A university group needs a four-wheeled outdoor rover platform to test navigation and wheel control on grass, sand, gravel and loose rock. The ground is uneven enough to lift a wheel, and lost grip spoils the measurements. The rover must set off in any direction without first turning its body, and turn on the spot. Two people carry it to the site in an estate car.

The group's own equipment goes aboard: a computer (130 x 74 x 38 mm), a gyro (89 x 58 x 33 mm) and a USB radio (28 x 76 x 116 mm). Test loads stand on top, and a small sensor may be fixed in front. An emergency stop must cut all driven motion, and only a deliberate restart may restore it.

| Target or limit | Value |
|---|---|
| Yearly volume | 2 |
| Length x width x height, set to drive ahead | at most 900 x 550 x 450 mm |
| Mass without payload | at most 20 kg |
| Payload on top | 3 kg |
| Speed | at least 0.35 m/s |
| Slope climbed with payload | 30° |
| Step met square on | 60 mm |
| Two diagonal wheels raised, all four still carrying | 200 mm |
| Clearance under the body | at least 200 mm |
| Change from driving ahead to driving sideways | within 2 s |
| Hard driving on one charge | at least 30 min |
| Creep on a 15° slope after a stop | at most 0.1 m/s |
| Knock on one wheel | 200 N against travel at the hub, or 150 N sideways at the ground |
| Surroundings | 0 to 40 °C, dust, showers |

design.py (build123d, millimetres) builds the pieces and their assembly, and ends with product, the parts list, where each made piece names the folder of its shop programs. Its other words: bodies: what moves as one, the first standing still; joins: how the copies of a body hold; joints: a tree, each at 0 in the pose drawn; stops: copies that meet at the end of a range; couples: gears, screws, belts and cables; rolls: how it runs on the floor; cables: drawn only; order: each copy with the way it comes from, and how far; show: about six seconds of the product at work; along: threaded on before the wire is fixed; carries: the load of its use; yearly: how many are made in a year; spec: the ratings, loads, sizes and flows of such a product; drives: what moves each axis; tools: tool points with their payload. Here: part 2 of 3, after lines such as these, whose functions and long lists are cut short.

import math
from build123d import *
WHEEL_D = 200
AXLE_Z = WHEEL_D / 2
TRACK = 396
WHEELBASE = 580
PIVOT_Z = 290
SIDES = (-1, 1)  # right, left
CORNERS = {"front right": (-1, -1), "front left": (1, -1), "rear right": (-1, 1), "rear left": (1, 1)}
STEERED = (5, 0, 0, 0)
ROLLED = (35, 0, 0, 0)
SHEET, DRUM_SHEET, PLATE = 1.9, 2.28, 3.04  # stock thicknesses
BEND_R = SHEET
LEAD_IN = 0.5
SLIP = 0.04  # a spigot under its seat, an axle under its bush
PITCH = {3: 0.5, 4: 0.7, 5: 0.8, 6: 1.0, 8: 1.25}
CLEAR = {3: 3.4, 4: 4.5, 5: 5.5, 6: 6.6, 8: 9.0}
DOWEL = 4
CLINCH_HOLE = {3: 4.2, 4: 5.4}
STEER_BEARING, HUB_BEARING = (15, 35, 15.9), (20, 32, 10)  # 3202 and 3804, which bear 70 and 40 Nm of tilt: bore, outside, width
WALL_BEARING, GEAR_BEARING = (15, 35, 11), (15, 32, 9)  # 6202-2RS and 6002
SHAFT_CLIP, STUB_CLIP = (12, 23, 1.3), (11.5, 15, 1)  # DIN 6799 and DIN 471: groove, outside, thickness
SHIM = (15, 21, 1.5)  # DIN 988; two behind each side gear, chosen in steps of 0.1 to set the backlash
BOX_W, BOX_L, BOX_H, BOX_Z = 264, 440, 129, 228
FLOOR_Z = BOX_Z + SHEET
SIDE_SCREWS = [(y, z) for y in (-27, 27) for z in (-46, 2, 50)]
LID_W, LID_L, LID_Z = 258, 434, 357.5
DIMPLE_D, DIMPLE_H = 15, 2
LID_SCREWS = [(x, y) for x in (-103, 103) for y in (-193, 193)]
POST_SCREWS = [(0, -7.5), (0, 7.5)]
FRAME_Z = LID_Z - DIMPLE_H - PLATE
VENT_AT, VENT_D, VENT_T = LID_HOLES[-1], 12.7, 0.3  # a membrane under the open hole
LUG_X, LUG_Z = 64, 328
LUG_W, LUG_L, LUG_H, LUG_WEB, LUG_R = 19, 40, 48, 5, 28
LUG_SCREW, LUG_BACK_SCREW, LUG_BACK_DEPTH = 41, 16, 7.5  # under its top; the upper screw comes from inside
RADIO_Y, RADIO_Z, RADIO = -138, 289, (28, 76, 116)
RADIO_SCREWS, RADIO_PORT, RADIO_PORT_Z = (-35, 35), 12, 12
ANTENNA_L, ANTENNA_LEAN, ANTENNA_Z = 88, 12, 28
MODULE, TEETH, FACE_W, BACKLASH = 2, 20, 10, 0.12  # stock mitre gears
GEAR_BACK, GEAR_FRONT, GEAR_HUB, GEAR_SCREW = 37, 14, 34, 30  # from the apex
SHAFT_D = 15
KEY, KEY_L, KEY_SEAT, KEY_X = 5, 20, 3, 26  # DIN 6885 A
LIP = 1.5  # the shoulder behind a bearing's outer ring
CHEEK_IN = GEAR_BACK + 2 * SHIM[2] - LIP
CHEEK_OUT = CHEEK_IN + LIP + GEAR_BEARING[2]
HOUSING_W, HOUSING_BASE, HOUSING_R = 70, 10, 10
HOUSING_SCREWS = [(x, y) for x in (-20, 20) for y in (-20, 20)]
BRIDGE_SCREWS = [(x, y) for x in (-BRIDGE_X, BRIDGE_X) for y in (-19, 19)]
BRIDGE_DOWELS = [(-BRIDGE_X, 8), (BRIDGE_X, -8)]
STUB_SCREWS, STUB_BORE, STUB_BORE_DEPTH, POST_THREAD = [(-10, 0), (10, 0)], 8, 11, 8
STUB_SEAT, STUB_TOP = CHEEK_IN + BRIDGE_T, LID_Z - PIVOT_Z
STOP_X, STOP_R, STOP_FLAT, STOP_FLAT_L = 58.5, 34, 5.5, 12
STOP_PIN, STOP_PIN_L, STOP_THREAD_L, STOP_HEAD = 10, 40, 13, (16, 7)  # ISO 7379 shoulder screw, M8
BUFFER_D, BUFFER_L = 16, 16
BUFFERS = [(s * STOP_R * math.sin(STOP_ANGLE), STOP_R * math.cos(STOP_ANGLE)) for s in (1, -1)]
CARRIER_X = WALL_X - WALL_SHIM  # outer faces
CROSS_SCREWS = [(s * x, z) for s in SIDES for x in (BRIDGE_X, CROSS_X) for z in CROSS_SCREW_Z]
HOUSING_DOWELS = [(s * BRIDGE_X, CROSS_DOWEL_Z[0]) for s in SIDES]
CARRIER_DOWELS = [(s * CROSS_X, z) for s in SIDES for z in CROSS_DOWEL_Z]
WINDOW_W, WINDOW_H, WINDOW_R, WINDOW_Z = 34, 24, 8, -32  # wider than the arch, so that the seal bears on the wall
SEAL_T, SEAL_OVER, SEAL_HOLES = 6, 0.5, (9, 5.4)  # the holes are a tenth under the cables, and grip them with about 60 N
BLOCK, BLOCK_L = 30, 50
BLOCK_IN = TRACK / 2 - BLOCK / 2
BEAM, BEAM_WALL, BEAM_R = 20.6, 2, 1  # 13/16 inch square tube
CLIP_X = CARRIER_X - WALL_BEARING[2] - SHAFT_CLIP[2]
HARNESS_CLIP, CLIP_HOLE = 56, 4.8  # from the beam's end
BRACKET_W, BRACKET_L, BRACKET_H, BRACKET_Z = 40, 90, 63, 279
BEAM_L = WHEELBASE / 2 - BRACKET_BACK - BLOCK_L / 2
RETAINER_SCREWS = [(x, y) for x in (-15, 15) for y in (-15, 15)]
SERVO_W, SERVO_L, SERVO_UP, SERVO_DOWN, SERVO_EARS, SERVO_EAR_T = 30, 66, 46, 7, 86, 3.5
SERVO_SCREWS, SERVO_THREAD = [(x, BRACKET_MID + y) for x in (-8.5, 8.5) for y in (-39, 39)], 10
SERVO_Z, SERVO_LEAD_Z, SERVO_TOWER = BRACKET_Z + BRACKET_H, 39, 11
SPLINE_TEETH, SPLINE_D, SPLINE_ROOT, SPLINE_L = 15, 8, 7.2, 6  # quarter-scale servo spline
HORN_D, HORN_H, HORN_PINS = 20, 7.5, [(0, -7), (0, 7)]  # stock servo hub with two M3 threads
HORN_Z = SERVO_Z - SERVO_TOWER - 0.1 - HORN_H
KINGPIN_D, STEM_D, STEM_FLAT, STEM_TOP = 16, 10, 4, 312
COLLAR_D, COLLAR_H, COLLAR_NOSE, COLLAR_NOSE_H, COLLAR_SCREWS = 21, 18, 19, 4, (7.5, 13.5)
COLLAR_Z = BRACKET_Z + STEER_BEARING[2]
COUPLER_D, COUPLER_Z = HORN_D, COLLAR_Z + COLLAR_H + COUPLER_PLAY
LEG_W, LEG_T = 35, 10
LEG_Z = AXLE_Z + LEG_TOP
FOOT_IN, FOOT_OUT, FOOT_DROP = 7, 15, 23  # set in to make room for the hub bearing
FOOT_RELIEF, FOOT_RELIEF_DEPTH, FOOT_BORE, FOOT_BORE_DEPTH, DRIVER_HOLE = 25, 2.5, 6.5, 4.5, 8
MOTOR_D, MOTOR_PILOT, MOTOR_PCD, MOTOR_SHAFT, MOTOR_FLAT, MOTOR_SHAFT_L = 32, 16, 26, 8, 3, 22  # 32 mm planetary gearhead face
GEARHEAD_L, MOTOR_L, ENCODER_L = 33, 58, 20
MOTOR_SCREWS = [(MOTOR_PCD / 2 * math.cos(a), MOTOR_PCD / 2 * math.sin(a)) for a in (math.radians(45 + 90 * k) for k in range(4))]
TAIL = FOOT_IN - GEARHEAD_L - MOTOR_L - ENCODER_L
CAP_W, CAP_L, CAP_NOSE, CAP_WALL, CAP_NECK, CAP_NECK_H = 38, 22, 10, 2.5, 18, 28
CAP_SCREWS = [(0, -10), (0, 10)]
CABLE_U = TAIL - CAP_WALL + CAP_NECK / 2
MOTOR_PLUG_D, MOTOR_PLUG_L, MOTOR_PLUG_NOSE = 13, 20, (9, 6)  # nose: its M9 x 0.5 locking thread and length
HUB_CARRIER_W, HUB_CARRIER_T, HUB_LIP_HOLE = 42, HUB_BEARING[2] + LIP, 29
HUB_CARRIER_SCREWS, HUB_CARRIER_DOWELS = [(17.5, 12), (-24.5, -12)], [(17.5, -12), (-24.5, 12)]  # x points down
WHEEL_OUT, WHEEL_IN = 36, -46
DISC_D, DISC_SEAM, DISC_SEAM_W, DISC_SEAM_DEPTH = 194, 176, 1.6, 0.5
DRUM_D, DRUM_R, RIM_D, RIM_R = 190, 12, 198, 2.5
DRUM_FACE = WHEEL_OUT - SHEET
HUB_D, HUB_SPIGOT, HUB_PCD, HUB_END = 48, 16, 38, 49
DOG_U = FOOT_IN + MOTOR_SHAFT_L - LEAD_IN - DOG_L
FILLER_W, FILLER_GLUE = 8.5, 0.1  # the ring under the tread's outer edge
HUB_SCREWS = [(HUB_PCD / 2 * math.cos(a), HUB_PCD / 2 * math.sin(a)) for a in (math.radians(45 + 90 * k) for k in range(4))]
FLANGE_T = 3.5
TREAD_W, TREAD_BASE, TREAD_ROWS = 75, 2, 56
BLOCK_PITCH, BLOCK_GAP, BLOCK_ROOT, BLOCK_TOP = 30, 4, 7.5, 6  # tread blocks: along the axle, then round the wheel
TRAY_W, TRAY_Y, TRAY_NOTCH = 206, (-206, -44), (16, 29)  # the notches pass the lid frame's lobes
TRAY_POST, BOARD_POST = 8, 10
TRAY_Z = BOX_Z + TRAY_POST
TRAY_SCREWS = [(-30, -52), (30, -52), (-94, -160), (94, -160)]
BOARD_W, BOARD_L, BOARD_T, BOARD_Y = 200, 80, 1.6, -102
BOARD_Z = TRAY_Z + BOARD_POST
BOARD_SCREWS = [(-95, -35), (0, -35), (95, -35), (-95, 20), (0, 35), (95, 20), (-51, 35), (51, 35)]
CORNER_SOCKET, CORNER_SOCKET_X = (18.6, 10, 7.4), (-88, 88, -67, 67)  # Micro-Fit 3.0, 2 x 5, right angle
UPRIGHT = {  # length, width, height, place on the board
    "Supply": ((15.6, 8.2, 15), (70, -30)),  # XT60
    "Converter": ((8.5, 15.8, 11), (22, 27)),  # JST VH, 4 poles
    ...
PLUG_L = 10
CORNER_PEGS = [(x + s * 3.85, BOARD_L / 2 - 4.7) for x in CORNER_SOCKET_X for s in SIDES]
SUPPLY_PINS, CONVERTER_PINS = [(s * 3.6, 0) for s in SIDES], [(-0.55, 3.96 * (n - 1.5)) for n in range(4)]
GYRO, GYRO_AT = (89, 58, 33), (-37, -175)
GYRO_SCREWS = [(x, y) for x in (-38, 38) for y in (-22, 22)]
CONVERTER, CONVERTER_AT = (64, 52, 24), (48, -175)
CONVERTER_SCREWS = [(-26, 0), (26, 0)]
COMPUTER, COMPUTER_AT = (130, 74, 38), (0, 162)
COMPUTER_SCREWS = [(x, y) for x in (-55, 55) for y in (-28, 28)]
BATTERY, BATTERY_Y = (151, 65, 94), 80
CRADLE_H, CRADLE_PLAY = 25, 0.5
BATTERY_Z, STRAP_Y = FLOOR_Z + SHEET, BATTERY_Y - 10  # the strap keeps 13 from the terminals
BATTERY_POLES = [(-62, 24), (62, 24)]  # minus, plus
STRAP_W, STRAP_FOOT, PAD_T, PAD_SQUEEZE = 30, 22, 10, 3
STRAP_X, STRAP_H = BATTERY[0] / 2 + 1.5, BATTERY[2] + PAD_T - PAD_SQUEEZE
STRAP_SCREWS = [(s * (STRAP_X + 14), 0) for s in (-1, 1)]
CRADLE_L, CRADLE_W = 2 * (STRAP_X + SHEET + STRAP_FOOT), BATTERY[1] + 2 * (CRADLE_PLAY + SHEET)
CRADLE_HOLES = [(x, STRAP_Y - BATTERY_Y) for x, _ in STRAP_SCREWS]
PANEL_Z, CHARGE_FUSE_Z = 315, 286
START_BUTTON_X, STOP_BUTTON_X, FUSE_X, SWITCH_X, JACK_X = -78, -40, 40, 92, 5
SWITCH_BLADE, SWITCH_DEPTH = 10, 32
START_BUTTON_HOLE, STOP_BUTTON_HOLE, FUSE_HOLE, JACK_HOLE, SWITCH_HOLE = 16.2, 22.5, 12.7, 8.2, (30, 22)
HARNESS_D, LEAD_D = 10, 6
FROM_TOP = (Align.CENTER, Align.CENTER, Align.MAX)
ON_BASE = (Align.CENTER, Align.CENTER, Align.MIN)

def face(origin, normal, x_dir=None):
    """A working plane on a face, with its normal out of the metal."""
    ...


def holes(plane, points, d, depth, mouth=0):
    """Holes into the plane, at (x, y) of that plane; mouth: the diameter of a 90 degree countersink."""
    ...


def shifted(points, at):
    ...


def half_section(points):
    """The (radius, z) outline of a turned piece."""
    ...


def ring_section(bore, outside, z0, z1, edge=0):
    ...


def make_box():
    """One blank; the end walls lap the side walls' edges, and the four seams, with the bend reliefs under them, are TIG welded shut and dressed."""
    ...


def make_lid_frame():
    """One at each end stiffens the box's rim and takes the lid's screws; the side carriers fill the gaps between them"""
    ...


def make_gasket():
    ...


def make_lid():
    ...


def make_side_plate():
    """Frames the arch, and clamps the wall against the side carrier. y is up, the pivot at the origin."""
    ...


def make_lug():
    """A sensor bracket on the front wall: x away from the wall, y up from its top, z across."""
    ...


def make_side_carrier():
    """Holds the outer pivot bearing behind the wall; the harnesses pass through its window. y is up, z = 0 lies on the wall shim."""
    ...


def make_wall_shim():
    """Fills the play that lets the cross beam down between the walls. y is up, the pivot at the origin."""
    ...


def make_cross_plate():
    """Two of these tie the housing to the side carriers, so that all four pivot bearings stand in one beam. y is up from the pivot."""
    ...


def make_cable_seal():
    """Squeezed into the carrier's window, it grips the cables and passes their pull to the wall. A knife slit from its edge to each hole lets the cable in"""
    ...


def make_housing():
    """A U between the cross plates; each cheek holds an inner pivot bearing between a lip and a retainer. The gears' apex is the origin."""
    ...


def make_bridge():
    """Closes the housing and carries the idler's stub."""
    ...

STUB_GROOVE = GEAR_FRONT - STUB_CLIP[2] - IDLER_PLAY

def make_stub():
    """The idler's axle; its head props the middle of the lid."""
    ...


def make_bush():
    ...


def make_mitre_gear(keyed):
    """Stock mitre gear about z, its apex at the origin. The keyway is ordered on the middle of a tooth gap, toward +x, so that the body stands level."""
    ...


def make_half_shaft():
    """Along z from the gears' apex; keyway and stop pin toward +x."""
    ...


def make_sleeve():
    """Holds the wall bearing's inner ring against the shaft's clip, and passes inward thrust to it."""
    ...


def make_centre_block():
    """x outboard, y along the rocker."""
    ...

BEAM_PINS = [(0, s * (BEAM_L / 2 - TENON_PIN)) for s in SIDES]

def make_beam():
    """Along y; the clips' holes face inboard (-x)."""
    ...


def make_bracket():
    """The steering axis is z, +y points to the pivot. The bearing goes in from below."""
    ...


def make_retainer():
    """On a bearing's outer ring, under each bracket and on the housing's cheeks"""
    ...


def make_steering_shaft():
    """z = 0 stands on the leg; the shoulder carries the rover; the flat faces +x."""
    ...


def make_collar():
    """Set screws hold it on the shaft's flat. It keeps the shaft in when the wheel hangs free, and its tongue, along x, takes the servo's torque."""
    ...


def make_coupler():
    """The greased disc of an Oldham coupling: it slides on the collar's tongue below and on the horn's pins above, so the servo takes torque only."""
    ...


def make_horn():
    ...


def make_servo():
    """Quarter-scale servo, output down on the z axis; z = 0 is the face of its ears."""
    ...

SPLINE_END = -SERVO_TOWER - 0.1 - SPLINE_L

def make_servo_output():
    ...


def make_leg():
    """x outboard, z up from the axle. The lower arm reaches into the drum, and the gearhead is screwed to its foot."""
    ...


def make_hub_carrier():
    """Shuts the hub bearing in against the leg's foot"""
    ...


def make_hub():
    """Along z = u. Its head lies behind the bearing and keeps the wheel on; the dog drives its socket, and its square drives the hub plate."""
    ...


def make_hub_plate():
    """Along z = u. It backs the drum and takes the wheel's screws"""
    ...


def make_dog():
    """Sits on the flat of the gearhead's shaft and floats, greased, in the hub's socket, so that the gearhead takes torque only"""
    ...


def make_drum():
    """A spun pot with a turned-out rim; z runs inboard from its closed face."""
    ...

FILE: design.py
def make_filler():
    """Fills the drum's round corner, so that the tread is carried right up to the disc. z as for the drum"""
    r, corner = DRUM_D / 2, DRUM_R + DRUM_SHEET
    with BuildPart() as filler:
        with BuildSketch(Plane.XZ):
            with Locations((r, 0)):
                Rectangle(FILLER_W, FILLER_W, align=(Align.MAX, Align.MIN))
            with Locations((r - corner, corner)):
                Circle(corner + FILLER_GLUE, mode=Mode.SUBTRACT)
        revolve(axis=Axis.Z)
    return filler.part


def make_disc():
    with BuildPart() as disc:
        with BuildSketch():
            Circle(DISC_D / 2)
            Circle(HUB_SPIGOT / 2 + 0.1, mode=Mode.SUBTRACT)
            with Locations(*HUB_SCREWS):
                Circle(CLEAR[3] / 2, mode=Mode.SUBTRACT)
        extrude(amount=SHEET)
        revolve(half_section(ring_section(DISC_SEAM - DISC_SEAM_W, DISC_SEAM + DISC_SEAM_W, SHEET - DISC_SEAM_DEPTH, SHEET)), Axis.Z, mode=Mode.SUBTRACT)
    return disc.part


def flange_outline():
    bore, r, c = CLEAR[8] / 2, HUB_D / 2, LEAD_IN
    return [(bore, 0), (r, 0), (r, FLANGE_T - c), (r - c, FLANGE_T), (bore, FLANGE_T)]


def make_flange():
    with BuildPart() as flange:
        revolve(half_section(flange_outline()), Axis.Z)
        holes(Plane.XY.offset(FLANGE_T), HUB_SCREWS, CLEAR[3], FLANGE_T)
    return flange.part


def make_tread():
    """Belting with rows of low blocks in brick bond, spliced to a ring; z runs inboard from the disc."""
    base = DRUM_D / 2 + TREAD_BASE
    crown = math.sqrt((WHEEL_D / 2) ** 2 - (BLOCK_TOP / 2) ** 2)
    with BuildPart() as pair:
        for row, first in enumerate((0, -BLOCK_PITCH / 2)):
            for k in range(3):
                z0, z1 = max(first + k * BLOCK_PITCH + BLOCK_GAP / 2, 0), min(first + (k + 1) * BLOCK_PITCH - BLOCK_GAP / 2, TREAD_W)
                with BuildSketch(Plane.XY.offset(z0).rotated((0, 0, row * 360 / TREAD_ROWS))):
                    Polygon((base - 0.5, -BLOCK_ROOT / 2), (crown, -BLOCK_TOP / 2), (crown, BLOCK_TOP / 2), (base - 0.5, BLOCK_ROOT / 2), align=None)
                extrude(amount=z1 - z0)
    with BuildPart() as tread:
        revolve(half_section(ring_section(DRUM_D, 2 * base, 0, TREAD_W)), Axis.Z)
        with PolarLocations(0, TREAD_ROWS // 2):
            add(pair.part)
    return tread.part


def make_gearhead():
    """Along z from its mounting face."""
    r = MOTOR_D / 2
    with BuildPart() as gearhead:
        pilot = (MOTOR_PILOT - SLIP) / 2
        revolve(half_section([(0, -GEARHEAD_L), (r, -GEARHEAD_L), (r, -LEAD_IN), (r - LEAD_IN, 0), (pilot, 0), (pilot, 2), (0, 2)]), Axis.Z)
        holes(Plane.XY.offset(2), [(0, 0)], MOTOR_SHAFT + 0.04, 14)
        holes(Plane.XY, MOTOR_SCREWS, 3, 6)
    return gearhead.part


def make_motor():
    with BuildPart() as motor:
        Cylinder(MOTOR_D / 2, MOTOR_L, align=FROM_TOP)
        chamfer(motor.edges().filter_by(GeomType.CIRCLE), LEAD_IN)
    return motor.part


def make_encoder():
    """On the motor's tail; its socket, toward -x, takes the motor's and the encoder's wires."""
    with BuildPart() as encoder:
        Cylinder(MOTOR_D / 2 - 1, ENCODER_L, align=ON_BASE)
        with Locations((-MOTOR_D / 2, 0, CABLE_U - TAIL)):
            Box(8, 11, 11, align=(Align.MIN, Align.CENTER, Align.CENTER))
        holes(face((-MOTOR_D / 2, 0, CABLE_U - TAIL), (-1, 0, 0)), [(0, 0)], *MOTOR_PLUG_NOSE)
        holes(face((0, 0, 0), (0, 0, -1)), CAP_SCREWS, 3, 7)
    return encoder.part


def make_motor_plug():
    """On the harness's end; its ring screws into the encoder's socket, on which z = 0 lies."""
    r, nose, long = MOTOR_PLUG_D / 2, MOTOR_PLUG_NOSE[0] / 2, MOTOR_PLUG_NOSE[1] - 0.2
    return make_panel_part([(0, -long), (nose - 0.3, -long), (nose, 0.3 - long), (nose, 0), (r, 0), (r, MOTOR_PLUG_L - 4), (HARNESS_D / 2 + 0.5, MOTOR_PLUG_L), (0, MOTOR_PLUG_L)])


def make_gear_shaft():
    r = (MOTOR_SHAFT - 0.02) / 2
    with BuildPart() as shaft:
        revolve(half_section([(0, -11.9), (r, -11.9), (r, MOTOR_SHAFT_L - LEAD_IN), (r - LEAD_IN, MOTOR_SHAFT_L), (0, MOTOR_SHAFT_L)]), Axis.Z)
        with Locations((MOTOR_FLAT, 0, MOTOR_SHAFT_L)):
            Box(2, MOTOR_SHAFT, 12, align=(Align.MIN, Align.CENTER, Align.MAX), mode=Mode.SUBTRACT)
    return shaft.part


def make_tail_cap():
    """Dust cap over the encoder; its neck, toward -x, guides the harness's plug."""
    with BuildPart() as cap:
        with BuildSketch():
            RectangleRounded(CAP_W, CAP_W, 11)
        extrude(amount=CAP_L)
        with BuildSketch(Plane.XY.offset(CAP_L)):
            RectangleRounded(CAP_W, CAP_W, 11)
        with BuildSketch(Plane.XY.offset(CAP_L + CAP_NOSE)):
            RectangleRounded(CAP_W - 2, CAP_W - 2, CAP_W / 2 - 1.5)
        loft(ruled=True)
        with BuildSketch():
            Polygon((-CAP_NECK_H, -CAP_NECK / 2), (-CAP_W / 2 + 6, -CAP_W / 2 + 2), (-CAP_W / 2 + 6, CAP_W / 2 - 2), (-CAP_NECK_H, CAP_NECK / 2), align=None)
        extrude(amount=CAP_NECK)
        chamfer(cap.faces().sort_by(Axis.Z)[0].edges(), LEAD_IN)
        holes(Plane.XY.offset(CAP_L + CAP_NOSE), [(0, 0)], MOTOR_D + 0.5, CAP_L + CAP_NOSE - CAP_WALL)
        with Locations((-MOTOR_D / 2 - 0.5, 0, CAP_WALL)):  # way for the encoder's socket
            Box(4, 12, CAP_L + CAP_NOSE, align=(Align.MIN, Align.CENTER, Align.MIN), mode=Mode.SUBTRACT)
        holes(face((-CAP_NECK_H, 0, CAP_NECK / 2), (-1, 0, 0)), [(0, 0)], MOTOR_PLUG_D + 0.5, CAP_NECK_H)
        holes(Plane.XY.offset(CAP_WALL), CAP_SCREWS, CLEAR[3], CAP_WALL)
    return cap.part


# ================================================================ electrics
def tray_holes():
    """(diameter, x, y), in the rover's coordinates."""
    plain = TRAY_SCREWS + shifted(GYRO_SCREWS, GYRO_AT) + shifted(CONVERTER_SCREWS, CONVERTER_AT)
    return [(CLEAR[3], *p) for p in plain] + [(CLINCH_HOLE[3], *p) for p in shifted(BOARD_SCREWS, (0, BOARD_Y))]


def make_tray():
    """Lifts out with board, gyro and converter"""
    front, back = TRAY_Y
    with BuildPart() as tray:
        with BuildSketch() as outline:
            with Locations((0, (front + back) / 2)):
                Rectangle(TRAY_W, back - front)
            with Locations(*[(s * TRAY_W / 2, front) for s in SIDES]):
                Rectangle(2 * TRAY_NOTCH[0], 2 * TRAY_NOTCH[1], mode=Mode.SUBTRACT)
            fillet(outline.vertices(), 3)
            for d, x, y in tray_holes():
                with Locations((x, y)):
                    Circle(d / 2, mode=Mode.SUBTRACT)
        extrude(amount=SHEET)
    return tray.part


def make_board():
    """Motor driver and controller board, bare"""
    with BuildPart() as board:
        with BuildSketch():
            Rectangle(BOARD_W, BOARD_L)
            for d, points in ((3.2, BOARD_SCREWS), (3, CORNER_PEGS), (4.5, shifted(SUPPLY_PINS, UPRIGHT["Supply"][1])), (1.7, shifted(CONVERTER_PINS, UPRIGHT["Converter"][1]))):
                with Locations(*points):
                    Circle(d / 2, mode=Mode.SUBTRACT)
        extrude(amount=BOARD_T)
    return board.part


def make_cradle():
    """Under the battery and the strap's feet; its walls stop the battery fore and aft"""
    with BuildPart() as cradle:
        with BuildSketch(Plane.YZ):
            with Locations((0, CRADLE_H)):
                RectangleRounded(CRADLE_W, 2 * CRADLE_H, BEND_R + SHEET)
                RectangleRounded(CRADLE_W - 2 * SHEET, 2 * (CRADLE_H - SHEET), BEND_R, mode=Mode.SUBTRACT)
                Rectangle(2 * CRADLE_W, 2 * CRADLE_H, align=(Align.CENTER, Align.MIN), mode=Mode.SUBTRACT)
        extrude(amount=CRADLE_L / 2, both=True)
        holes(Plane.XY.offset(SHEET), CRADLE_HOLES, CLEAR[4], SHEET)
    return cradle.part


def make_strap():
    """Holds the battery down through a foam pad"""
    t, x, toe = SHEET, STRAP_X, STRAP_X + SHEET + STRAP_FOOT
    with BuildPart() as strap:
        with BuildSketch(Plane.XZ) as section:
            Polygon((0, STRAP_H), (x, STRAP_H), (x, 0), (toe, 0), (toe, t), (x + t, t), (x + t, STRAP_H + t), (0, STRAP_H + t), align=None)
            for corner, radius in (((x, STRAP_H), BEND_R), ((x + t, STRAP_H + t), BEND_R + t), ((x + t, t), BEND_R), ((x, 0), BEND_R + t)):
                fillet(section.vertices().sort_by_distance((*corner, 0))[0], radius)
            mirror(about=Plane.YZ)
        extrude(amount=STRAP_W / 2, both=True)
        holes(Plane.XY.offset(t), STRAP_SCREWS, CLEAR[4], t)
    return strap.part


PAD_L = BATTERY[0] - 10


def make_pad():
    with BuildPart() as pad:
        with BuildSketch():
            RectangleRounded(PAD_L, STRAP_W, 3)
        extrude(amount=PAD_T)
    return pad.part


def make_battery():
    with BuildPart() as battery:
        Box(*BATTERY, align=ON_BASE)
        fillet(battery.edges().filter_by(Axis.Z), 3)
        fillet(battery.faces().sort_by(Axis.Z)[0].edges(), 2)
        with Locations(Plane.XY.offset(BATTERY[2])), Locations(*BATTERY_POLES):  # 6.3 mm blades in their sleeves
            Box(8, 12, 7, align=ON_BASE)
    return battery.part


def make_module(size, screws, d, ports, fins=0):
    """A cased unit that is screwed down from below, with its sockets on top."""
    with BuildPart() as module:
        Box(*size, align=ON_BASE)
        fillet(module.edges().filter_by(Axis.Z), 3)
        top = Plane.XY.offset(size[2])
        if fins:
            with Locations(top), Locations((0, -size[1] / 2)), GridLocations(size[0] / (fins + 1), 0, fins, 1):
                Box(3, size[1], 5, align=FROM_TOP, mode=Mode.SUBTRACT)
        with Locations(top), Locations(*ports):
            Box(14, 8, 6, align=ON_BASE)
        holes(face((0, 0, 0), (0, 0, -1)), screws, d, 8)
    return module.part


COMPUTER_PORTS, GYRO_PORT, CONVERTER_PORT = [(-54, 12), (-36, 12), (-18, 12)], (0, 0), (0, 14)


def make_radio():
    """x = 0 lies on the wall; its USB plug reaches through into the box."""
    thick, long, high = RADIO
    with BuildPart() as radio:
        Box(*RADIO, align=(Align.MAX, Align.CENTER, Align.CENTER))
        fillet(radio.edges().filter_by(Axis.X).group_by(Axis.Z)[0], 9)
        fillet(radio.edges().filter_by(Axis.X).group_by(Axis.Z)[-1], 3)
        chamfer(radio.faces().sort_by(Axis.X)[0].edges(), 1.5)
        with Locations((-thick, long / 2 - 14, 0)):  # the lamps' slit
            Box(2, 2, 26, mode=Mode.SUBTRACT)
        with Locations(face((0, 0, RADIO_PORT_Z), (1, 0, 0))):
            Cylinder(RADIO_PORT / 2, 12, align=ON_BASE)
        holes(face((0, 0, 0), (1, 0, 0)), [(0, z) for z in RADIO_SCREWS], 3, 8)
    return radio.part


def make_antenna_mount():
    """The black channel on the radio's edge, into which the antenna folds."""
    with BuildPart() as mount:
        Box(12, 6, 66, align=(Align.CENTER, Align.MIN, Align.MAX))
    return mount.part


def make_antenna():
    """A tapered blade on a knuckle; its foot is the origin, y = 0 lies on the radio."""
    with BuildPart() as antenna:
        lean = Plane.XY.rotated((-ANTENNA_LEAN, 0, 0))
        for z, wide, thick in ((4, 9, 7), (0.4 * ANTENNA_L, 12, 9), (ANTENNA_L + 3, 7, 6)):
            with BuildSketch(lean.offset(z)):
                with Locations((0, 13)):
                    RectangleRounded(wide, thick, 2.2)
        loft(ruled=True)
        fillet(antenna.faces().sort_by(Axis.Z)[-1].edges(), 2)
        Box(10, 18, 12, align=(Align.CENTER, Align.MIN, Align.MIN))
    return antenna.part


def make_socket(size):
    """A keyed header, its mouth toward +z."""
    long, wide, high = size
    with BuildPart() as socket:
        Box(*size, align=ON_BASE)
        with BuildSketch(Plane.XY.offset(high)) as mouth:
            Rectangle(long - 1.6, wide - 1.6)
            chamfer(mouth.vertices().group_by(Axis.X)[0], 1)
        extrude(amount=2 - high, mode=Mode.SUBTRACT)
    return socket.part


def make_plug(size):
    long, wide, high = size
    with BuildPart() as plug:
        with BuildSketch(Plane.XY.offset(high)) as nose:
            Rectangle(long - 1.7, wide - 1.7)
            chamfer(nose.vertices().group_by(Axis.X)[0], 1)
        extrude(amount=2.2 - high)
        with Locations((0, 0, high)):
            Box(long, wide, PLUG_L, align=ON_BASE)
    return plug.part


CLIP_BORE = HARNESS_D + LEAD_D


def make_cable_clip():
    """A push-mount cable tie: z = 0 lies on the beam, its barb catches behind the wall, the cables run along x."""
    r = CLIP_HOLE / 2
    with BuildPart() as clip:
        revolve(half_section([(0, -7), (1, -7), (r + 0.3, -BEAM_WALL - 0.6), (r + 0.3, -BEAM_WALL), (r - 0.1, -BEAM_WALL), (r - 0.1, 0), (6, 0), (5, 1.5), (0, 1.5)]), Axis.Z)
        Box(1.6, 2 * CLIP_HOLE, 7, align=FROM_TOP, mode=Mode.SUBTRACT)
        with BuildSketch(Plane.YZ):
            with Locations((0, 3.5 + HARNESS_D / 2)):
                SlotOverall(CLIP_BORE + 2.6, HARNESS_D + 2.6)
                with Locations((0, -HARNESS_D / 2 - 1)):
                    Rectangle(8, 3)
                SlotOverall(CLIP_BORE + 0.2, HARNESS_D + 0.2, mode=Mode.SUBTRACT)
        extrude(amount=2.4, both=True)
    return clip.part


def make_panel_part(outline):
    """A round switch or holder: z = 0 is the wall's outer face."""
    with BuildPart() as part:
        revolve(half_section(outline), Axis.Z)
    return part.part


STOP_BUTTON = [(0, -40), (10, -40), (10, -14), (11, -14), (11, 0), (14.5, 0), (14.5, 7), (8, 7), (8, 13), (17, 13), (17, 18), (12, 22), (0, 23)]
START_BUTTON = [(0, -26), (6, -26), (6, -14), (8, -14), (8, 0), (9, 0), (9, 2), (6, 2), (6, 3.5), (0, 3.5)]
FUSE_HOLDER = [(0, -38), (2, -38), (2, -32), (5.5, -32), (5.5, -12), (6, -12), (6, 0), (8, 0), (8, 3), (6.5, 3), (6.5, 11), (0, 11)]
JACK = [(0, -13), (3.25, -13), (3.25, -8), (4, -8), (4, 0), (5, 0), (5, 2), (2.8, 2), (2.8, -7), (1, -7), (1, 1), (0, 1)]


def make_rocker_switch():
    """Snaps into the wall; two 6.3 mm blades."""
    wide, high = SWITCH_HOLE
    side = wide / 2 - 0.1
    with BuildPart() as switch:
        Box(2 * side, high - 0.2, SWITCH_DEPTH - 10, align=FROM_TOP)
        Box(wide + 3, high + 3, 2, align=ON_BASE)
        with BuildSketch(Plane.XZ):
            Polygon((-12, 2), (12, 2), (12, 7), (-12, 3), align=None)
        extrude(amount=8.5, both=True)
        with BuildSketch(Plane.XZ):  # a sprung barb on each side
            Polygon((side, -12), (side + 0.6, -SHEET), (-side - 0.6, -SHEET), (-side, -12), align=None)
        extrude(amount=5, both=True)
        with Locations((-SWITCH_BLADE, 0, 0), (SWITCH_BLADE, 0, 0)):
            Box(0.8, 6.3, SWITCH_DEPTH, align=FROM_TOP)
    return switch.part


# ================================================================ standard parts
KEY_SIZE = {"ISO4762": {3: 2.5, 4: 3, 6: 5, 8: 6}, "ISO7380": {3: 2, 4: 2.5, 5: 3}, "ISO10642": {3: 2, 4: 2.5, 8: 5}, "ISO4026": {4: 2, 5: 2.5}}


def make_screw(standard, d, length):
    r, tip = d / 2, 0.12 * d
    head = {
        "ISO4762": [(r, 0), (0.75 * d + 0.5, 0), (0.75 * d + 0.5, 0.9 * d), (0.68 * d + 0.45, d), (0, d)],
        "ISO7380": [(r, 0), (0.95 * d, 0), (0.95 * d, 0.08 * d), (0.86 * d, 0.22 * d), (0.64 * d, 0.43 * d), (0.39 * d, 0.55 * d), (0, 0.55 * d)],
        "ISO10642": [(r, -0.62 * d), (1.12 * d, 0), (0, 0)],
        "ISO4026": [(r, 0), (0, 0)],
    }[standard]
    with BuildPart() as screw:
        revolve(half_section([(0, -length), (r - tip, -length), (r, tip - length), *head]), Axis.Z)
        with BuildSketch(Plane.XY.offset(head[-1][1])):
            RegularPolygon(KEY_SIZE[standard][d] / 2, 6, major_radius=False)
        extrude(amount=-0.44 * d, mode=Mode.SUBTRACT)
    return screw.part


def make_nut(d, flats, high, collar=0):
    with BuildPart() as nut:
        with BuildSketch():
            RegularPolygon(flats / 2, 6, major_radius=False)
        extrude(amount=high)
        corner, bevel = 0.6 * flats, 0.07 * flats
        revolve(half_section([(0, 0), (flats / 2, 0), (corner, bevel), (corner, high - bevel), (flats / 2, high), (0, high)]), Axis.Z, mode=Mode.INTERSECT)
        if collar:
            with Locations((0, 0, high)):
                Cone(0.47 * flats, 0.4 * flats, collar, align=ON_BASE)
        holes(Plane.XY.offset(high + collar), [(0, 0)], d, high + collar)
    return nut.part


def make_ring(bore, outside, high):
    with BuildPart() as ring:
        revolve(half_section(ring_section(bore, outside, 0, high)), Axis.Z)
    return ring.part


def make_clinch_nut():
    return make_panel_part([(2, -0.9), (2.7, -0.9), (2.7, 0), (3.95, 0), (3.95, 2), (2, 2)])


def make_dowel(d, length, c=0.4):
    return make_panel_part([(0, 0), (d / 2 - c, 0), (d / 2, c), (d / 2, length - c), (d / 2 - c, length), (0, length)])


def make_bearing(size):
    """Inner ring, and outer ring with balls and seals."""
    bore, outside, wide = size
    a, b = bore / 2 + 0.16 * (outside - bore), outside / 2 - 0.16 * (outside - bore)
    outer = [(b, 0), (outside / 2, 0), (outside / 2, wide), (b, wide), (b, wide - 0.3), (a + 0.05, wide - 0.3), (a + 0.05, 0.3), (b, 0.3)]
    return make_ring(bore, 2 * a, wide), make_panel_part(outer)


def make_e_clip(size):
    """Open toward +x."""
    groove, outside, thick = size
    with BuildPart() as clip:
        with BuildSketch():
            Circle(outside / 2)
            Circle(groove / 2, mode=Mode.SUBTRACT)
            Rectangle(outside, 0.85 * groove, align=(Align.MIN, Align.CENTER), mode=Mode.SUBTRACT)
        extrude(amount=thick)
    return clip.part


def make_circlip(size, lugs=(4, 8), gap=1.5, eye=1.7):
    """Open toward +x; pliers in its eyes spread it over the shaft's end."""
    groove, outside, thick = size
    lug_x = (outside - 1) / 2
    with BuildPart() as clip:
        with BuildSketch():
            Circle(outside / 2)
            with Locations((lug_x, 0)):
                RectangleRounded(*lugs, 1)
                with GridLocations(0, (lugs[1] + gap) / 2, 1, 2):
                    Circle(eye / 2, mode=Mode.SUBTRACT)
            Circle(groove / 2, mode=Mode.SUBTRACT)
            Rectangle(outside, gap, align=(Align.MIN, Align.CENTER), mode=Mode.SUBTRACT)
        extrude(amount=thick)
    return clip.part


def make_key():
    with BuildPart() as key:
        with BuildSketch():
            SlotOverall(KEY_L, KEY)
        extrude(amount=KEY)
    return key.part


def make_shoulder_screw():
    """z = 0 is the face of its shoulder."""
    r, head, top = STOP_PIN / 2, STOP_HEAD[0] / 2, STOP_PIN_L + STOP_HEAD[1]
    with BuildPart() as screw:
        revolve(half_section([(0, -STOP_THREAD_L), (3, -STOP_THREAD_L), (4, 1 - STOP_THREAD_L), (4, 0), (r, 0), (r, STOP_PIN_L), (head, STOP_PIN_L), (head, top), (0, top)]), Axis.Z)
        with BuildSketch(Plane.XY.offset(top)):
            RegularPolygon(2.5, 6, major_radius=False)
        extrude(amount=-4, mode=Mode.SUBTRACT)
    return screw.part


# ================================================================ places
FLIP = Rot(180, 0, 0)
PIVOT = Pos(0, 0, PIVOT_Z)
SIDE = [PIVOT * Rot(0, 0, 90 - 90 * s) for s in SIDES]  # x outboard
SHAFT = [side * Location(Plane((0, 0, 0), x_dir=(0, 0, 1), z_dir=(1, 0, 0))) for side in SIDE]  # z outboard, x up
WALL = [side * Location(Plane.YZ) for side in SIDE]  # z outboard, y up
ENDS = [Rot(0, 0, a) for a in (0, 180)]  # front, rear
CROSS = [PIVOT * end * Location(Plane.XZ.offset(HOUSING_W / 2)) for end in ENDS]  # z away from the pivot, y up
HEAD = [Pos(sx * TRACK / 2, sy * WHEELBASE / 2, BRACKET_Z) * Rot(0, 0, 90 + 90 * sy) for sx, sy in CORNERS.values()]
KINGPIN = [Pos(sx * TRACK / 2, sy * WHEELBASE / 2, 0) * Rot(0, 0, 90 - 90 * sx + a) for (sx, sy), a in zip(CORNERS.values(), STEERED)]  # x outboard
AXLE = [place * Pos(0, 0, AXLE_Z) * Rot(0, 90, 0) for place in KINGPIN]  # z = u, x down
WHEEL = [place * Rot(0, 0, a) for place, a in zip(AXLE, ROLLED)]
BEAMS = [Pos(sx * TRACK / 2, sy * (BLOCK_L + BEAM_L) / 2, PIVOT_Z) * Rot(0, 0, 90 - 90 * sx) for sx, sy in CORNERS.values()]
CLIP_Y = BLOCK_L / 2 + BEAM_L - HARNESS_CLIP
CLIPS = [Location(Plane((sx * (TRACK - BEAM) / 2, sy * CLIP_Y, PIVOT_Z), x_dir=(0, -sy, 0), z_dir=(-sx, 0, 0))) for sx, sy in CORNERS.values()]
ON_BOARD = Pos(0, BOARD_Y, BOARD_Z + BOARD_T)
CORNER_PLUG = (CORNER_SOCKET[0], CORNER_SOCKET[2], CORNER_SOCKET[1])
CORNER_PLUGS = [ON_BOARD * Pos(x, BOARD_L / 2 - CORNER_SOCKET[1], CORNER_SOCKET[2] / 2) * Rot(-90, 0, 0) for x in CORNER_SOCKET_X]
LUG = Location(Plane((LUG_X, -BOX_L / 2, LUG_Z), x_dir=(0, -1, 0), z_dir=(-1, 0, 0)))
RADIO_AT = Pos(-BOX_W / 2, RADIO_Y, RADIO_Z)
ANTENNA_AT = RADIO_AT * Pos(6 - RADIO[0], RADIO[1] / 2, ANTENNA_Z)
TO_X = Rot(0, 90, 0)


def at(places, points, z=0):
    """Each of the points, at height z, in each of the places."""
    return [place * Pos(*point, z) for place in places for point in points]


def panel(x, depth=0, z=PANEL_Z):
    return Pos(x, BOX_L / 2 - depth, z) * Rot(-90, 0, 0)


if __name__ == "__main__":
    HERE, MIDDLE = [Location()], [(0, 0)]
    steer_inner, steer_outer = make_bearing(STEER_BEARING)
    hub_inner, hub_outer = make_bearing(HUB_BEARING)
    wall_inner, wall_outer = make_bearing(WALL_BEARING)
    gear_inner, gear_outer = make_bearing(GEAR_BEARING)
    hub_dowel, clinch_nut = make_dowel(DOWEL, 12), make_clinch_nut()

    def copies(piece, places):
        return [place * piece for place in places]

    assembly = Compound(children=[
        Pos(0, 0, 0) * make_box(),  # Box-1
        *copies(make_lid_frame(), at(ENDS, MIDDLE, FRAME_Z)),  # Lid frame
        *copies(clinch_nut, [p * FLIP for p in at(HERE, LID_SCREWS, FRAME_Z)]),  # Frame nut
        Pos(0, 0, FRAME_Z + PLATE) * make_gasket(),  # Gasket-1
        Pos(0, 0, LID_Z) * make_lid(),  # Lid-1
        Pos(*VENT_AT, LID_Z - VENT_T) * make_dowel(VENT_D, VENT_T, 0.1),  # Vent-1
        *copies(make_screw("ISO7380", 4, 8), at(HERE, LID_SCREWS, LID_Z + SHEET - DIMPLE_H)),  # Lid screw
        *copies(make_screw("ISO4762", 3, 8), at(HERE, POST_SCREWS, LID_Z + SHEET)),  # Post screw
        *copies(make_side_plate(), at(WALL, MIDDLE, BOX_W / 2)),  # Side plate
        *copies(make_screw("ISO10642", 3, 12), at(WALL, SIDE_SCREWS, BOX_W / 2 + PLATE)),  # Side screw
        LUG * make_lug(),  # Lug-1
        LUG * Pos(LUG_WEB, -LUG_SCREW) * TO_X * make_screw("ISO7380", 4, 12),  # Lug screw-1
        LUG * Pos(-SHEET, -LUG_SCREW) * Rot(0, -90, 0) * make_nut(4, 7, 3.2, 1.8),  # Lug nut-1
        LUG * Pos(-SHEET, -LUG_BACK_SCREW) * Rot(0, -90, 0) * make_screw("ISO7380", 4, 8),  # Lug back screw-1
        RADIO_AT * make_radio(),  # Radio-1
        ANTENNA_AT * make_antenna_mount(),  # Antenna mount-1
        ANTENNA_AT * make_antenna(),  # Antenna-1
        *copies(make_screw("ISO7380", 3, 8), [RADIO_AT * Pos(SHEET, 0, z) * TO_X for z in RADIO_SCREWS]),  # Radio screw
        *copies(make_side_carrier(), at(WALL, MIDDLE, CARRIER_X)),  # Side carrier
        *copies(make_wall_shim(), at(WALL, MIDDLE, CARRIER_X)),  # Wall shim
        *copies(make_cable_seal(), at(WALL, [(0, WINDOW_Z)], CARRIER_X - SEAL_T)),  # Cable seal
        *copies(wall_outer, at(SHAFT, MIDDLE, CARRIER_X - WALL_BEARING[2])),  # Wall bearing outer
        *copies(wall_inner, at(SHAFT, MIDDLE, CARRIER_X - WALL_BEARING[2])),  # Wall bearing inner
        PIVOT * make_housing(),  # Differential housing-1
        *copies(make_screw("ISO7380", 5, 10), [p * FLIP for p in at(HERE, HOUSING_SCREWS, BOX_Z)]),  # Housing screw
        *copies(gear_outer, at(SHAFT, MIDDLE, CHEEK_IN + LIP)),  # Gear bearing outer
        *copies(gear_inner, at(SHAFT, MIDDLE, CHEEK_IN + LIP)),  # Gear bearing inner
        *copies(make_cross_plate(), CROSS),  # Cross plate
        *copies(hub_dowel, at(CROSS, HOUSING_DOWELS, PLATE - 12)),  # Housing dowel
        *copies(hub_dowel, at(CROSS, CARRIER_DOWELS, PLATE - 12)),  # Side dowel
        *copies(make_screw("ISO7380", 4, 12), at(CROSS, CROSS_SCREWS, PLATE)),  # Cross screw
        *copies(make_ring(6.1, BUFFER_D, BUFFER_L), at(WALL, BUFFERS, CHEEK_OUT)),  # Buffer
        *copies(make_screw("ISO4762", 6, 25), at(WALL, BUFFERS, CHEEK_OUT + BUFFER_L)),  # Buffer screw
        PIVOT * Pos(0, 0, STUB_SEAT) * make_bridge(),  # Bridge-1

        *copies(make_screw("ISO4762", 4, 18), at([PIVOT], BRIDGE_SCREWS, STUB_SEAT)),  # Bridge screw
        *copies(hub_dowel, at([PIVOT], BRIDGE_DOWELS, CHEEK_IN - 6)),  # Bridge dowel
        PIVOT * make_stub(),  # Idler stub-1
        *copies(make_screw("ISO4762", 4, 16), at([PIVOT], STUB_SCREWS, STUB_TOP - STUB_BORE_DEPTH)),  # Stub screw
        PIVOT * Pos(0, 0, STUB_GROOVE) * make_circlip(STUB_CLIP),  # Stub clip-1
        PIVOT * make_bush(),  # Idler bush-1
        PIVOT * Rot(0, 0, 180 / TEETH) * make_mitre_gear(False),  # Idler gear-1
        *copies(make_mitre_gear(True), SHAFT),  # Side gear
        *copies(make_key(), [side * Pos(KEY_X, 0, SHAFT_D / 2 - KEY_SEAT) for side in SIDE]),  # Key
        *copies(make_screw("ISO4026", 5, 6), [side * Pos(GEAR_SCREW, 0, SHAFT_D / 2 - KEY_SEAT + KEY + 6) for side in SIDE]),  # Gear set screw
        *copies(make_half_shaft(), SHAFT),  # Half shaft
        *copies(make_ring(SHIM[0] + 0.1, *SHIM[1:]), [shaft * Pos(0, 0, z) for shaft in SHAFT for z in (GEAR_BACK + SHIM[2], GEAR_BACK)]),  # Shim
        *copies(make_e_clip(SHAFT_CLIP), [shaft * Pos(0, 0, CLIP_X) * Rot(0, 0, 180) for shaft in SHAFT]),  # Shaft clip
        *copies(make_shoulder_screw(), [side * Pos(STOP_X, 0, STOP_FLAT) for side in SIDE]),  # Stop pin
        *copies(make_sleeve(), at(SHAFT, MIDDLE, CARRIER_X)),  # Pivot sleeve
        *copies(make_centre_block(), [side * Pos(TRACK / 2, 0, 0) for side in SIDE]),  # Centre block
        *copies(make_screw("ISO10642", 8, 25), at(SHAFT, MIDDLE, BLOCK_IN + BLOCK)),  # Pivot screw
        *copies(make_beam(), BEAMS),  # Beam
        *copies(make_dowel(DOWEL, 20), at(BEAMS, BEAM_PINS, -10)),  # Beam pin
        *copies(make_cable_clip(), CLIPS),  # Cable clip
        *copies(make_bracket(), HEAD),  # Steering bracket
        *copies(steer_outer, HEAD),  # Steering bearing outer
        *copies(steer_inner, HEAD),  # Steering bearing inner
        *copies(make_retainer(), at(HEAD, MIDDLE, -SHEET) + at(WALL, MIDDLE, CHEEK_OUT)),  # Bearing retainer
        *copies(make_screw("ISO7380", 3, 8), [p * FLIP for p in at(HEAD, RETAINER_SCREWS, -SHEET)] + at(WALL, RETAINER_SCREWS, CHEEK_OUT + SHEET)),  # Retainer screw
        *copies(make_servo(), at(HEAD, MIDDLE, BRACKET_H)),  # Servo
        *copies(make_screw("ISO7380", 4, 12), at(HEAD, SERVO_SCREWS, BRACKET_H + SERVO_EAR_T)),  # Servo screw
        *copies(make_servo_output(), at(KINGPIN, MIDDLE, SERVO_Z)),  # Servo output
        *copies(make_coupler(), at(KINGPIN, MIDDLE, COUPLER_Z)),  # Coupler
        *copies(make_horn(), at(KINGPIN, MIDDLE, HORN_Z)),  # Servo horn
        *copies(make_screw("ISO4762", 3, 6), [p * FLIP for p in at(KINGPIN, MIDDLE + HORN_PINS, HORN_Z)]),  # Horn screw
        *copies(make_collar(), at(KINGPIN, MIDDLE, COLLAR_Z)),  # Collar
        *copies(make_screw("ISO4026", 4, 6), [p * Pos(STEM_FLAT + 6, 0, COLLAR_Z + z) * TO_X for p in KINGPIN for z in COLLAR_SCREWS]),  # Collar set screw
        *copies(make_steering_shaft(), at(KINGPIN, MIDDLE, LEG_Z)),  # Steering shaft
        *copies(make_screw("ISO4762", 8, 20), [p * FLIP for p in at(KINGPIN, MIDDLE, LEG_Z - LEG_T)]),  # Leg screw
        *copies(make_leg(), at(KINGPIN, MIDDLE, AXLE_Z)),  # Leg
        *copies(make_gearhead(), at(AXLE, MIDDLE, FOOT_IN)),  # Gearhead
        *copies(make_motor(), at(AXLE, MIDDLE, FOOT_IN - GEARHEAD_L)),  # Drive motor
        *copies(make_encoder(), at(AXLE, MIDDLE, TAIL)),  # Encoder
        *copies(make_screw("ISO7380", 3, 8), at(AXLE, MOTOR_SCREWS, FOOT_OUT - FOOT_BORE_DEPTH)),  # Motor screw
        *copies(make_tail_cap(), at(AXLE, MIDDLE, TAIL - CAP_WALL)),  # Tail cap
        *copies(make_screw("ISO7380", 3, 8), [p * FLIP for p in at(AXLE, CAP_SCREWS, TAIL - CAP_WALL)]),  # Cap screw
        *copies(make_motor_plug(), [p * Pos(-MOTOR_D / 2, 0, CABLE_U) * Rot(0, -90, 0) for p in AXLE]),  # Motor plug
        *copies(make_hub_carrier(), at(AXLE, MIDDLE, FOOT_OUT)),  # Hub carrier
        *copies(hub_dowel, at(AXLE, HUB_CARRIER_DOWELS, FOOT_OUT - 6)),  # Carrier dowel
        *copies(make_screw("ISO10642", 4, 18), at(AXLE, HUB_CARRIER_SCREWS, FOOT_OUT + HUB_CARRIER_T)),  # Carrier screw
        *copies(hub_outer, at(AXLE, MIDDLE, FOOT_OUT)),  # Hub bearing outer
        *copies(hub_inner, at(AXLE, MIDDLE, FOOT_OUT)),  # Hub bearing inner
        *copies(make_gear_shaft(), at(WHEEL, MIDDLE, FOOT_IN)),  # Gearhead shaft
        *copies(make_hub(), WHEEL),  # Hub
        *copies(make_dog(), at(WHEEL, MIDDLE, DOG_U)),  # Drive dog
        *copies(make_hub_plate(), WHEEL),  # Hub plate
        *copies(make_drum(), [p * FLIP for p in at(WHEEL, MIDDLE, DRUM_FACE)]),  # Drum
        *copies(make_filler(), [p * FLIP for p in at(WHEEL, MIDDLE, DRUM_FACE)]),  # Filler ring
        *copies(make_tread(), [p * FLIP for p in at(WHEEL, MIDDLE, DRUM_FACE)]),  # Tread
        *copies(make_disc(), at(WHEEL, MIDDLE, DRUM_FACE)),  # Wheel disc
        *copies(make_flange(), at(WHEEL, MIDDLE, WHEEL_OUT)),  # Hub flange
        *copies(make_screw("ISO7380", 3, 12), at(WHEEL, HUB_SCREWS, WHEEL_OUT + FLANGE_T)),  # Wheel screw
        *copies(make_nut(8, 13, 6.8, 2.4), at(WHEEL, MIDDLE, WHEEL_OUT + FLANGE_T)),  # Hub nut
        *copies(make_ring(3, CLINCH_HOLE[3], TRAY_POST), at(HERE, TRAY_SCREWS, BOX_Z)),  # Tray post
        Pos(0, 0, TRAY_Z) * make_tray(),  # Tray-1
        *copies(make_screw("ISO7380", 3, 8), at(HERE, TRAY_SCREWS, TRAY_Z + SHEET)),  # Tray screw
        *copies(make_ring(3, CLINCH_HOLE[3], BOARD_POST), at([Pos(0, BOARD_Y)], BOARD_SCREWS, TRAY_Z)),  # Board post
        Pos(0, BOARD_Y, BOARD_Z) * make_board(),  # Control board-1
        *copies(make_screw("ISO7380", 3, 8), at([ON_BOARD], BOARD_SCREWS)),  # Board screw
        *copies(make_socket(CORNER_PLUG), CORNER_PLUGS),  # Corner socket
        *copies(make_plug(CORNER_PLUG), CORNER_PLUGS),  # Corner plug
        ON_BOARD * Pos(*UPRIGHT["Supply"][1]) * make_socket(UPRIGHT["Supply"][0]),  # Supply socket-1
        ON_BOARD * Pos(*UPRIGHT["Supply"][1]) * make_plug(UPRIGHT["Supply"][0]),  # Supply plug-1
        ON_BOARD * Pos(*UPRIGHT["Converter"][1]) * make_socket(UPRIGHT["Converter"][0]),  # Converter socket-1
        ON_BOARD * Pos(*UPRIGHT["Converter"][1]) * make_plug(UPRIGHT["Converter"][0]),  # Converter plug-1
        ON_BOARD * Pos(*UPRIGHT["Stop"][1]) * make_socket(UPRIGHT["Stop"][0]),  # Stop socket-1
        ON_BOARD * Pos(*UPRIGHT["Stop"][1]) * make_plug(UPRIGHT["Stop"][0]),  # Stop plug-1
        ON_BOARD * Pos(*UPRIGHT["Start"][1]) * make_socket(UPRIGHT["Start"][0]),  # Start socket-1
        ON_BOARD * Pos(*UPRIGHT["Start"][1]) * make_plug(UPRIGHT["Start"][0]),  # Start plug-1
        ON_BOARD * Pos(*UPRIGHT["Link"][1]) * make_socket(UPRIGHT["Link"][0]),  # Link socket-1
        ON_BOARD * Pos(*UPRIGHT["Link"][1]) * make_plug(UPRIGHT["Link"][0]),  # Link plug-1
        Pos(*GYRO_AT, TRAY_Z + SHEET) * make_module(GYRO, GYRO_SCREWS, 3, [GYRO_PORT]),  # Gyro-1
        *copies(make_screw("ISO7380", 3, 8), [p * FLIP for p in at([Pos(*GYRO_AT)], GYRO_SCREWS, TRAY_Z)]),  # Gyro screw
        Pos(*CONVERTER_AT, TRAY_Z + SHEET) * make_module(CONVERTER, CONVERTER_SCREWS, 3, [CONVERTER_PORT], 8),  # Converter-1
        *copies(make_screw("ISO7380", 3, 8), [p * FLIP for p in at([Pos(*CONVERTER_AT)], CONVERTER_SCREWS, TRAY_Z)]),  # Converter screw
        Pos(*COMPUTER_AT, FLOOR_Z) * make_module(COMPUTER, COMPUTER_SCREWS, 4, COMPUTER_PORTS, 16),  # Computer-1
        *copies(make_screw("ISO7380", 4, 8), [p * FLIP for p in at([Pos(*COMPUTER_AT)], COMPUTER_SCREWS, BOX_Z)]),  # Computer screw
        Pos(0, BATTERY_Y, FLOOR_Z) * make_cradle(),  # Battery cradle-1
        Pos(0, BATTERY_Y, BATTERY_Z) * make_battery(),  # Battery-1
        Pos(0, STRAP_Y, BATTERY_Z + STRAP_H - PAD_T) * make_pad(),  # Battery pad-1
        Pos(0, STRAP_Y, BATTERY_Z) * make_strap(),  # Battery strap-1
        *copies(clinch_nut, [p * FLIP for p in at([Pos(0, STRAP_Y)], STRAP_SCREWS, BOX_Z)]),  # Strap nut
        *copies(make_screw("ISO7380", 4, 8), at([Pos(0, STRAP_Y)], STRAP_SCREWS, BATTERY_Z + SHEET)),  # Strap screw
        panel(START_BUTTON_X) * make_panel_part(START_BUTTON),  # Start button-1
        panel(START_BUTTON_X, SHEET) * FLIP * make_nut(16, 19, 3),  # Start button nut-1
        panel(STOP_BUTTON_X) * make_panel_part(STOP_BUTTON),  # Stop button-1
        panel(STOP_BUTTON_X, SHEET) * FLIP * make_nut(22, 27, 5),  # Stop button nut-1
        panel(FUSE_X) * make_panel_part(FUSE_HOLDER),  # Fuse holder-1
        panel(FUSE_X, 0, CHARGE_FUSE_Z) * make_panel_part(FUSE_HOLDER),  # Charge fuse holder-1
        *copies(make_nut(12, 15, 3), [panel(FUSE_X, SHEET, z) * FLIP for z in (PANEL_Z, CHARGE_FUSE_Z)]),  # Fuse holder nut
        panel(JACK_X) * make_panel_part(JACK),  # Charging jack-1
        panel(JACK_X, SHEET) * FLIP * make_nut(8, 13, 4),  # Jack nut-1
        panel(SWITCH_X) * make_rocker_switch(),  # Main switch-1
    ])

# ================================================================ product
def named(piece, k, each=1):
    """The copies of a piece that belong to side or corner k."""
    return [f"{piece}-{k * each + n + 1}" for n in range(each)]


def some(k, *pieces):
    """As named, for several pieces; (piece, each) where there is more than one."""
    return [copy for piece in pieces for copy in (named(piece, k) if isinstance(piece, str) else named(piece[0], k, piece[1]))]


def xyz(place, *point):
    return [round(v, 3) for v in (place * Pos(*point)).position]


def way(place, *direction):
    return [round(v, 6) for v in (place * Pos(*direction)).position - place.position]


def back(direction):
    return [-v for v in direction]


def put(copies, direction, travel):
    return {"put": copies, "from": list(direction), "travel": travel}


def lowered(copies, last_move):
    """Down into the box, then sideways to its place."""
    return {"put": copies, "path": [list(last_move), [0, 0, BOX_H]]}


def made(folder, material, finish, **more):
    return {"folder": folder, "material": material, "finish": finish, **more}


def bought(name, finish, grams, material, **more):
    return {"bought": name, "finish": finish, "grams": grams, "material": material, **more}


def standard(name, finish="stainless steel"):
    return {"bought": name, "finish": finish}


def thread(d, start, end, male=False, pitch=None):
    return {"male": male, "d": d, "pitch": pitch or PITCH[d], "from": list(start), "to": list(end)}


BLUE, BLACK = "#218ede paint", "#161616 plastic"
AL, AL_SHEET, STAINLESS = "aluminium 6061-T6", "aluminium 5052-H32", "stainless steel 303"
TEMPERED = "stainless steel 420"  # bought quenched and tempered, QT800
GEARMOTOR = "32 mm planetary gear motor 12 V 20 W, 123:1, 39 rpm, 3.1 Nm at 1.9 A, 7.5 Nm for short, with 500-line optical encoder, open collector"
SERVO = "quarter-scale digital servo 7.4 V, 8 Nm stall, 2.5 Nm at 1.7 A, its limit set to 3.5 Nm at 2.4 A, 270 degrees, with potentiometer output 0 to 3.3 V"
RADIO_UNIT = "2.4 GHz USB radio 5 V 1.5 W with folding antenna"
HUB_BEARING_NAME = "double-row angular contact ball bearing 3804-2RS, 20 x 32 x 10"
WALL_BEARING_NAME = "deep-groove ball bearing 6202-2RS, 15 x 35 x 11"
STEER_BEARING_NAME = "double-row angular contact ball bearing 3202-2RS, 15 x 35 x 15.9"
ENCODER_THREAD = thread(MOTOR_PLUG_NOSE[0], (-MOTOR_D / 2, 0, CABLE_U - TAIL), (MOTOR_PLUG_NOSE[1] - MOTOR_D / 2, 0, CABLE_U - TAIL), False, 0.5)
UP, DOWN = (0, 0, 1), (0, 0, -1)
ROCKERS = ("right rocker", "left rocker")

pieces = {
    "Box": made("box", AL_SHEET, BLUE),
    "Lid frame": made("lid_frame", AL_SHEET, BLUE),
    "Gasket": made("gasket", "foam", "black foam"),
    "Lid": made("lid", AL_SHEET, BLUE),
    "Side plate": made("side_plate", AL_SHEET, BLUE),
    "Lug": made("lug", AL, BLUE),
    "Side carrier": made("side_carrier", AL, "black paint"),
    "Wall shim": made("wall_shim", AL_SHEET, "aluminium"),
    "Cross plate": made("cross_plate", AL_SHEET, "aluminium"),
    "Cable seal": made("cable_seal", "rubber EPDM", "black rubber"),
    "Differential housing": made("housing", AL, "aluminium"),
    "Bridge": made("bridge", AL, "aluminium"),
    "Idler stub": made("stub", TEMPERED, "stainless steel"),
    "Idler bush": made("bush", "phosphor bronze", "bronze"),
    "Half shaft": made("half_shaft", TEMPERED, "stainless steel"),
    "Pivot sleeve": made("sleeve", "acetal (POM)", BLACK),
    "Centre block": made("centre_block", AL, BLUE),
    "Beam": made("beam", AL, BLUE),
    "Steering bracket": made("bracket", AL, BLUE, inside="aluminium"),
    "Bearing retainer": made("retainer", AL_SHEET, "aluminium"),
    "Steering shaft": made("steering_shaft", STAINLESS, "stainless steel"),
    "Collar": made("collar", STAINLESS, "stainless steel"),
    "Coupler": made("coupler", AL, "aluminium"),
    "Leg": made("leg", AL, BLUE, inside="aluminium"),
    "Tail cap": made("tail_cap", "ASA", BLACK),
    "Hub carrier": made("hub_carrier", AL, "aluminium"),
    "Hub": made("hub", "aluminium 7075-T6", "aluminium"),
    "Hub plate": made("hub_plate", "aluminium 7075-T6", "aluminium"),
    "Drive dog": made("dog", "phosphor bronze", "bronze"),
    "Drum": made("drum", AL_SHEET, "aluminium"),
    "Filler ring": made("filler", "PETG", BLACK),
    "Wheel disc": made("disc", AL_SHEET, BLUE),
    "Hub flange": made("flange", AL, "aluminium"),
    "Tray": made("tray", AL_SHEET, "aluminium"),
    "Control board": made("board", "FR4", "green plastic"),
    "Battery cradle": made("cradle", AL_SHEET, "aluminium"),
    "Battery strap": made("strap", AL_SHEET, "aluminium"),
    "Battery pad": made("pad", "foam", "black foam"),
    "Tread": bought("block-pattern rubber belting 75 x 5, cut to length and spliced endless", "#524d47 rubber", 190, "rubber NR"),
    "Gearhead": bought(GEARMOTOR, "blackened steel", 170, "steel", threads=[thread(3, (*p, 0), (*p, -6)) for p in MOTOR_SCREWS]),
    "Drive motor": bought(GEARMOTOR, "#8a9096 paint", 240, "steel"),
    "Encoder": bought(GEARMOTOR, BLACK, 25, "PC", threads=[thread(3, (*p, 0), (*p, 7)) for p in CAP_SCREWS] + [ENCODER_THREAD]),
    "Gearhead shaft": bought(GEARMOTOR, "stainless steel", 13, "steel"),
    "Servo": bought(SERVO, BLACK, 165, "PA6-GF30"),
    "Servo output": bought(SERVO, "brass", 9, "brass", threads=[thread(3, (0, 0, SPLINE_END), (0, 0, SPLINE_END + SPLINE_L))]),
    "Servo horn": bought("aluminium servo hub, 20 across, for a 15-tooth 8 mm spline", "aluminium", 5, "aluminium", threads=[thread(3, (*p, 0), (*p, HORN_H)) for p in HORN_PINS]),
    "Side gear": bought("steel mitre gear, module 2, 20 teeth, hardened, bore 15, keyway cut on the middle of a tooth gap within 0.5 degrees", "blackened steel", 125, "steel C45", threads=[thread(5, (GEAR_HUB / 2, 0, GEAR_SCREW), (9.8, 0, GEAR_SCREW))]),
    "Idler gear": bought("steel mitre gear, module 2, 20 teeth, hardened, plain bore 15 H7", "blackened steel", 128, "steel C45"),
    "Key": bought("parallel key DIN 6885 A 5 x 5 x 20", "steel", 4, "steel C45"),
    "Shim": bought("support ring DIN 988 15 x 21 x 1.5", "stainless steel", 2, "stainless steel 304"),
    "Buffer": bought("rubber bush 16 x 16, bonded to a steel sleeve 6 x 10", "black rubber", 8, "steel"),
    "Stop pin": bought("shoulder screw ISO 7379 10 x 40, M8, class 12.9", "blackened steel", 38, "alloy steel 42CrMo4", threads=[thread(8, (0, 0, 0), (0, 0, -STOP_THREAD_L), True)]),
    "Stub clip": bought("circlip DIN 471 12 x 1", "blackened steel", 0.5, "spring steel", flexible=True),
    "Wall bearing outer": bought(WALL_BEARING_NAME, "blackened steel", 32, "bearing steel 100Cr6"),
    "Wall bearing inner": bought(WALL_BEARING_NAME, "stainless steel", 13, "bearing steel 100Cr6"),
    "Steering bearing outer": bought(STEER_BEARING_NAME, "steel", 46, "bearing steel 100Cr6"),
    "Steering bearing inner": bought(STEER_BEARING_NAME, "steel", 22, "bearing steel 100Cr6"),
    "Hub bearing outer": bought(HUB_BEARING_NAME, "steel", 15, "bearing steel 100Cr6"),
    "Hub bearing inner": bought(HUB_BEARING_NAME, "steel", 9, "bearing steel 100Cr6"),
    "Cable clip": bought("push-mount cable tie for a 4.8 hole, black nylon", BLACK, 1, "PA6"),
    "Motor plug": bought("round plug with M9 x 0.5 locking ring and cable clamp, 6 poles, 4 A, keyed, sealed", BLACK, 5, "PA6",
                         threads=[thread(MOTOR_PLUG_NOSE[0], (0, 0, 0), (0, 0, 0.2 - MOTOR_PLUG_NOSE[1]), True, 0.5)]),
    "Vent": bought("self-adhesive ePTFE vent membrane, 12.7 across", "white plastic", 0.1, "PET"),
    "Radio": bought(RADIO_UNIT, "white plastic", 110, "ABS", threads=[thread(3, (0, 0, z), (-8, 0, z)) for z in RADIO_SCREWS]),
    "Antenna mount": bought(RADIO_UNIT, BLACK, 4, "ABS"),
    "Antenna": bought(RADIO_UNIT, "white plastic", 8, "ABS"),
    "Gyro": bought("single-axis fibre-optic gyro 5 V 3 W, serial", "#b8a05a paint", 270, "aluminium", threads=[thread(3, (*p, 0), (*p, 8)) for p in GYRO_SCREWS]),
    "Converter": bought("DC-DC converter, 9 to 18 V in, 7.4 V 12 A out, current limited", "aluminium", 130, "aluminium", threads=[thread(3, (*p, 0), (*p, 8)) for p in CONVERTER_SCREWS]),
    "Computer": bought("fanless embedded computer, 9 to 36 V, 8 W, with RS-232 and USB", "dark grey paint", 420, "aluminium", threads=[thread(4, (*p, 0), (*p, 8)) for p in COMPUTER_SCREWS]),
    "Battery": bought("LiFePO4 battery 12.8 V 10 Ah, 20 A, 40 A for 10 s, with protection board and thermistor", "dark grey plastic", 1200, "ABS"),
    "Stop button": bought("latching emergency stop switch, 22 mm, normally closed, 24 V 3 A", "red plastic", 40, "PA6", threads=[thread(22, (0, 0, 0), (0, 0, -14), True, 1)]),
    "Stop button nut": bought("panel nut M22 x 1", BLACK, 2, "PA6", threads=[thread(22, (0, 0, 0), (0, 0, 5), False, 1)]),
    "Start button": bought("sealed push button, 16 mm, normally open, 24 V 2 A", "green plastic", 12, "PA6", threads=[thread(16, (0, 0, 0), (0, 0, -14), True, 1)]),
    "Start button nut": bought("panel nut M16 x 1", BLACK, 1, "PA6", threads=[thread(16, (0, 0, 0), (0, 0, 3), False, 1)]),
    "Fuse holder": bought("panel fuse holder with 20 A fuse, 6.3 x 32", BLACK, 12, "PBT-GF30", threads=[thread(12, (0, 0, 0), (0, 0, -12), True, 1)]),
    "Charge fuse holder": bought("panel fuse holder with 5 A fuse, 6.3 x 32", BLACK, 12, "PBT-GF30", threads=[thread(12, (0, 0, 0), (0, 0, -12), True, 1)]),
    "Fuse holder nut": bought("panel nut M12 x 1", BLACK, 1, "PA6", threads=[thread(12, (0, 0, 0), (0, 0, 3), False, 1)]),
    "Charging jack": standard("JACK 5.5x2.1", BLACK),
    "Jack nut": standard("ISO4035 M8x1"),
    "Main switch": bought("sealed snap-in rocker switch, 30 x 22 cut-out, 12 V DC 30 A", BLACK, 16, "PA6"),
    "Hub nut": standard("ISO7040 M8", "blackened steel"),  # tightened to 10 Nm only: the hub's stud is aluminium
    "Lid screw": standard("ISO7380 M4x8", BLUE),
    "Side screw": standard("ISO10642 M3x12", BLUE),
}
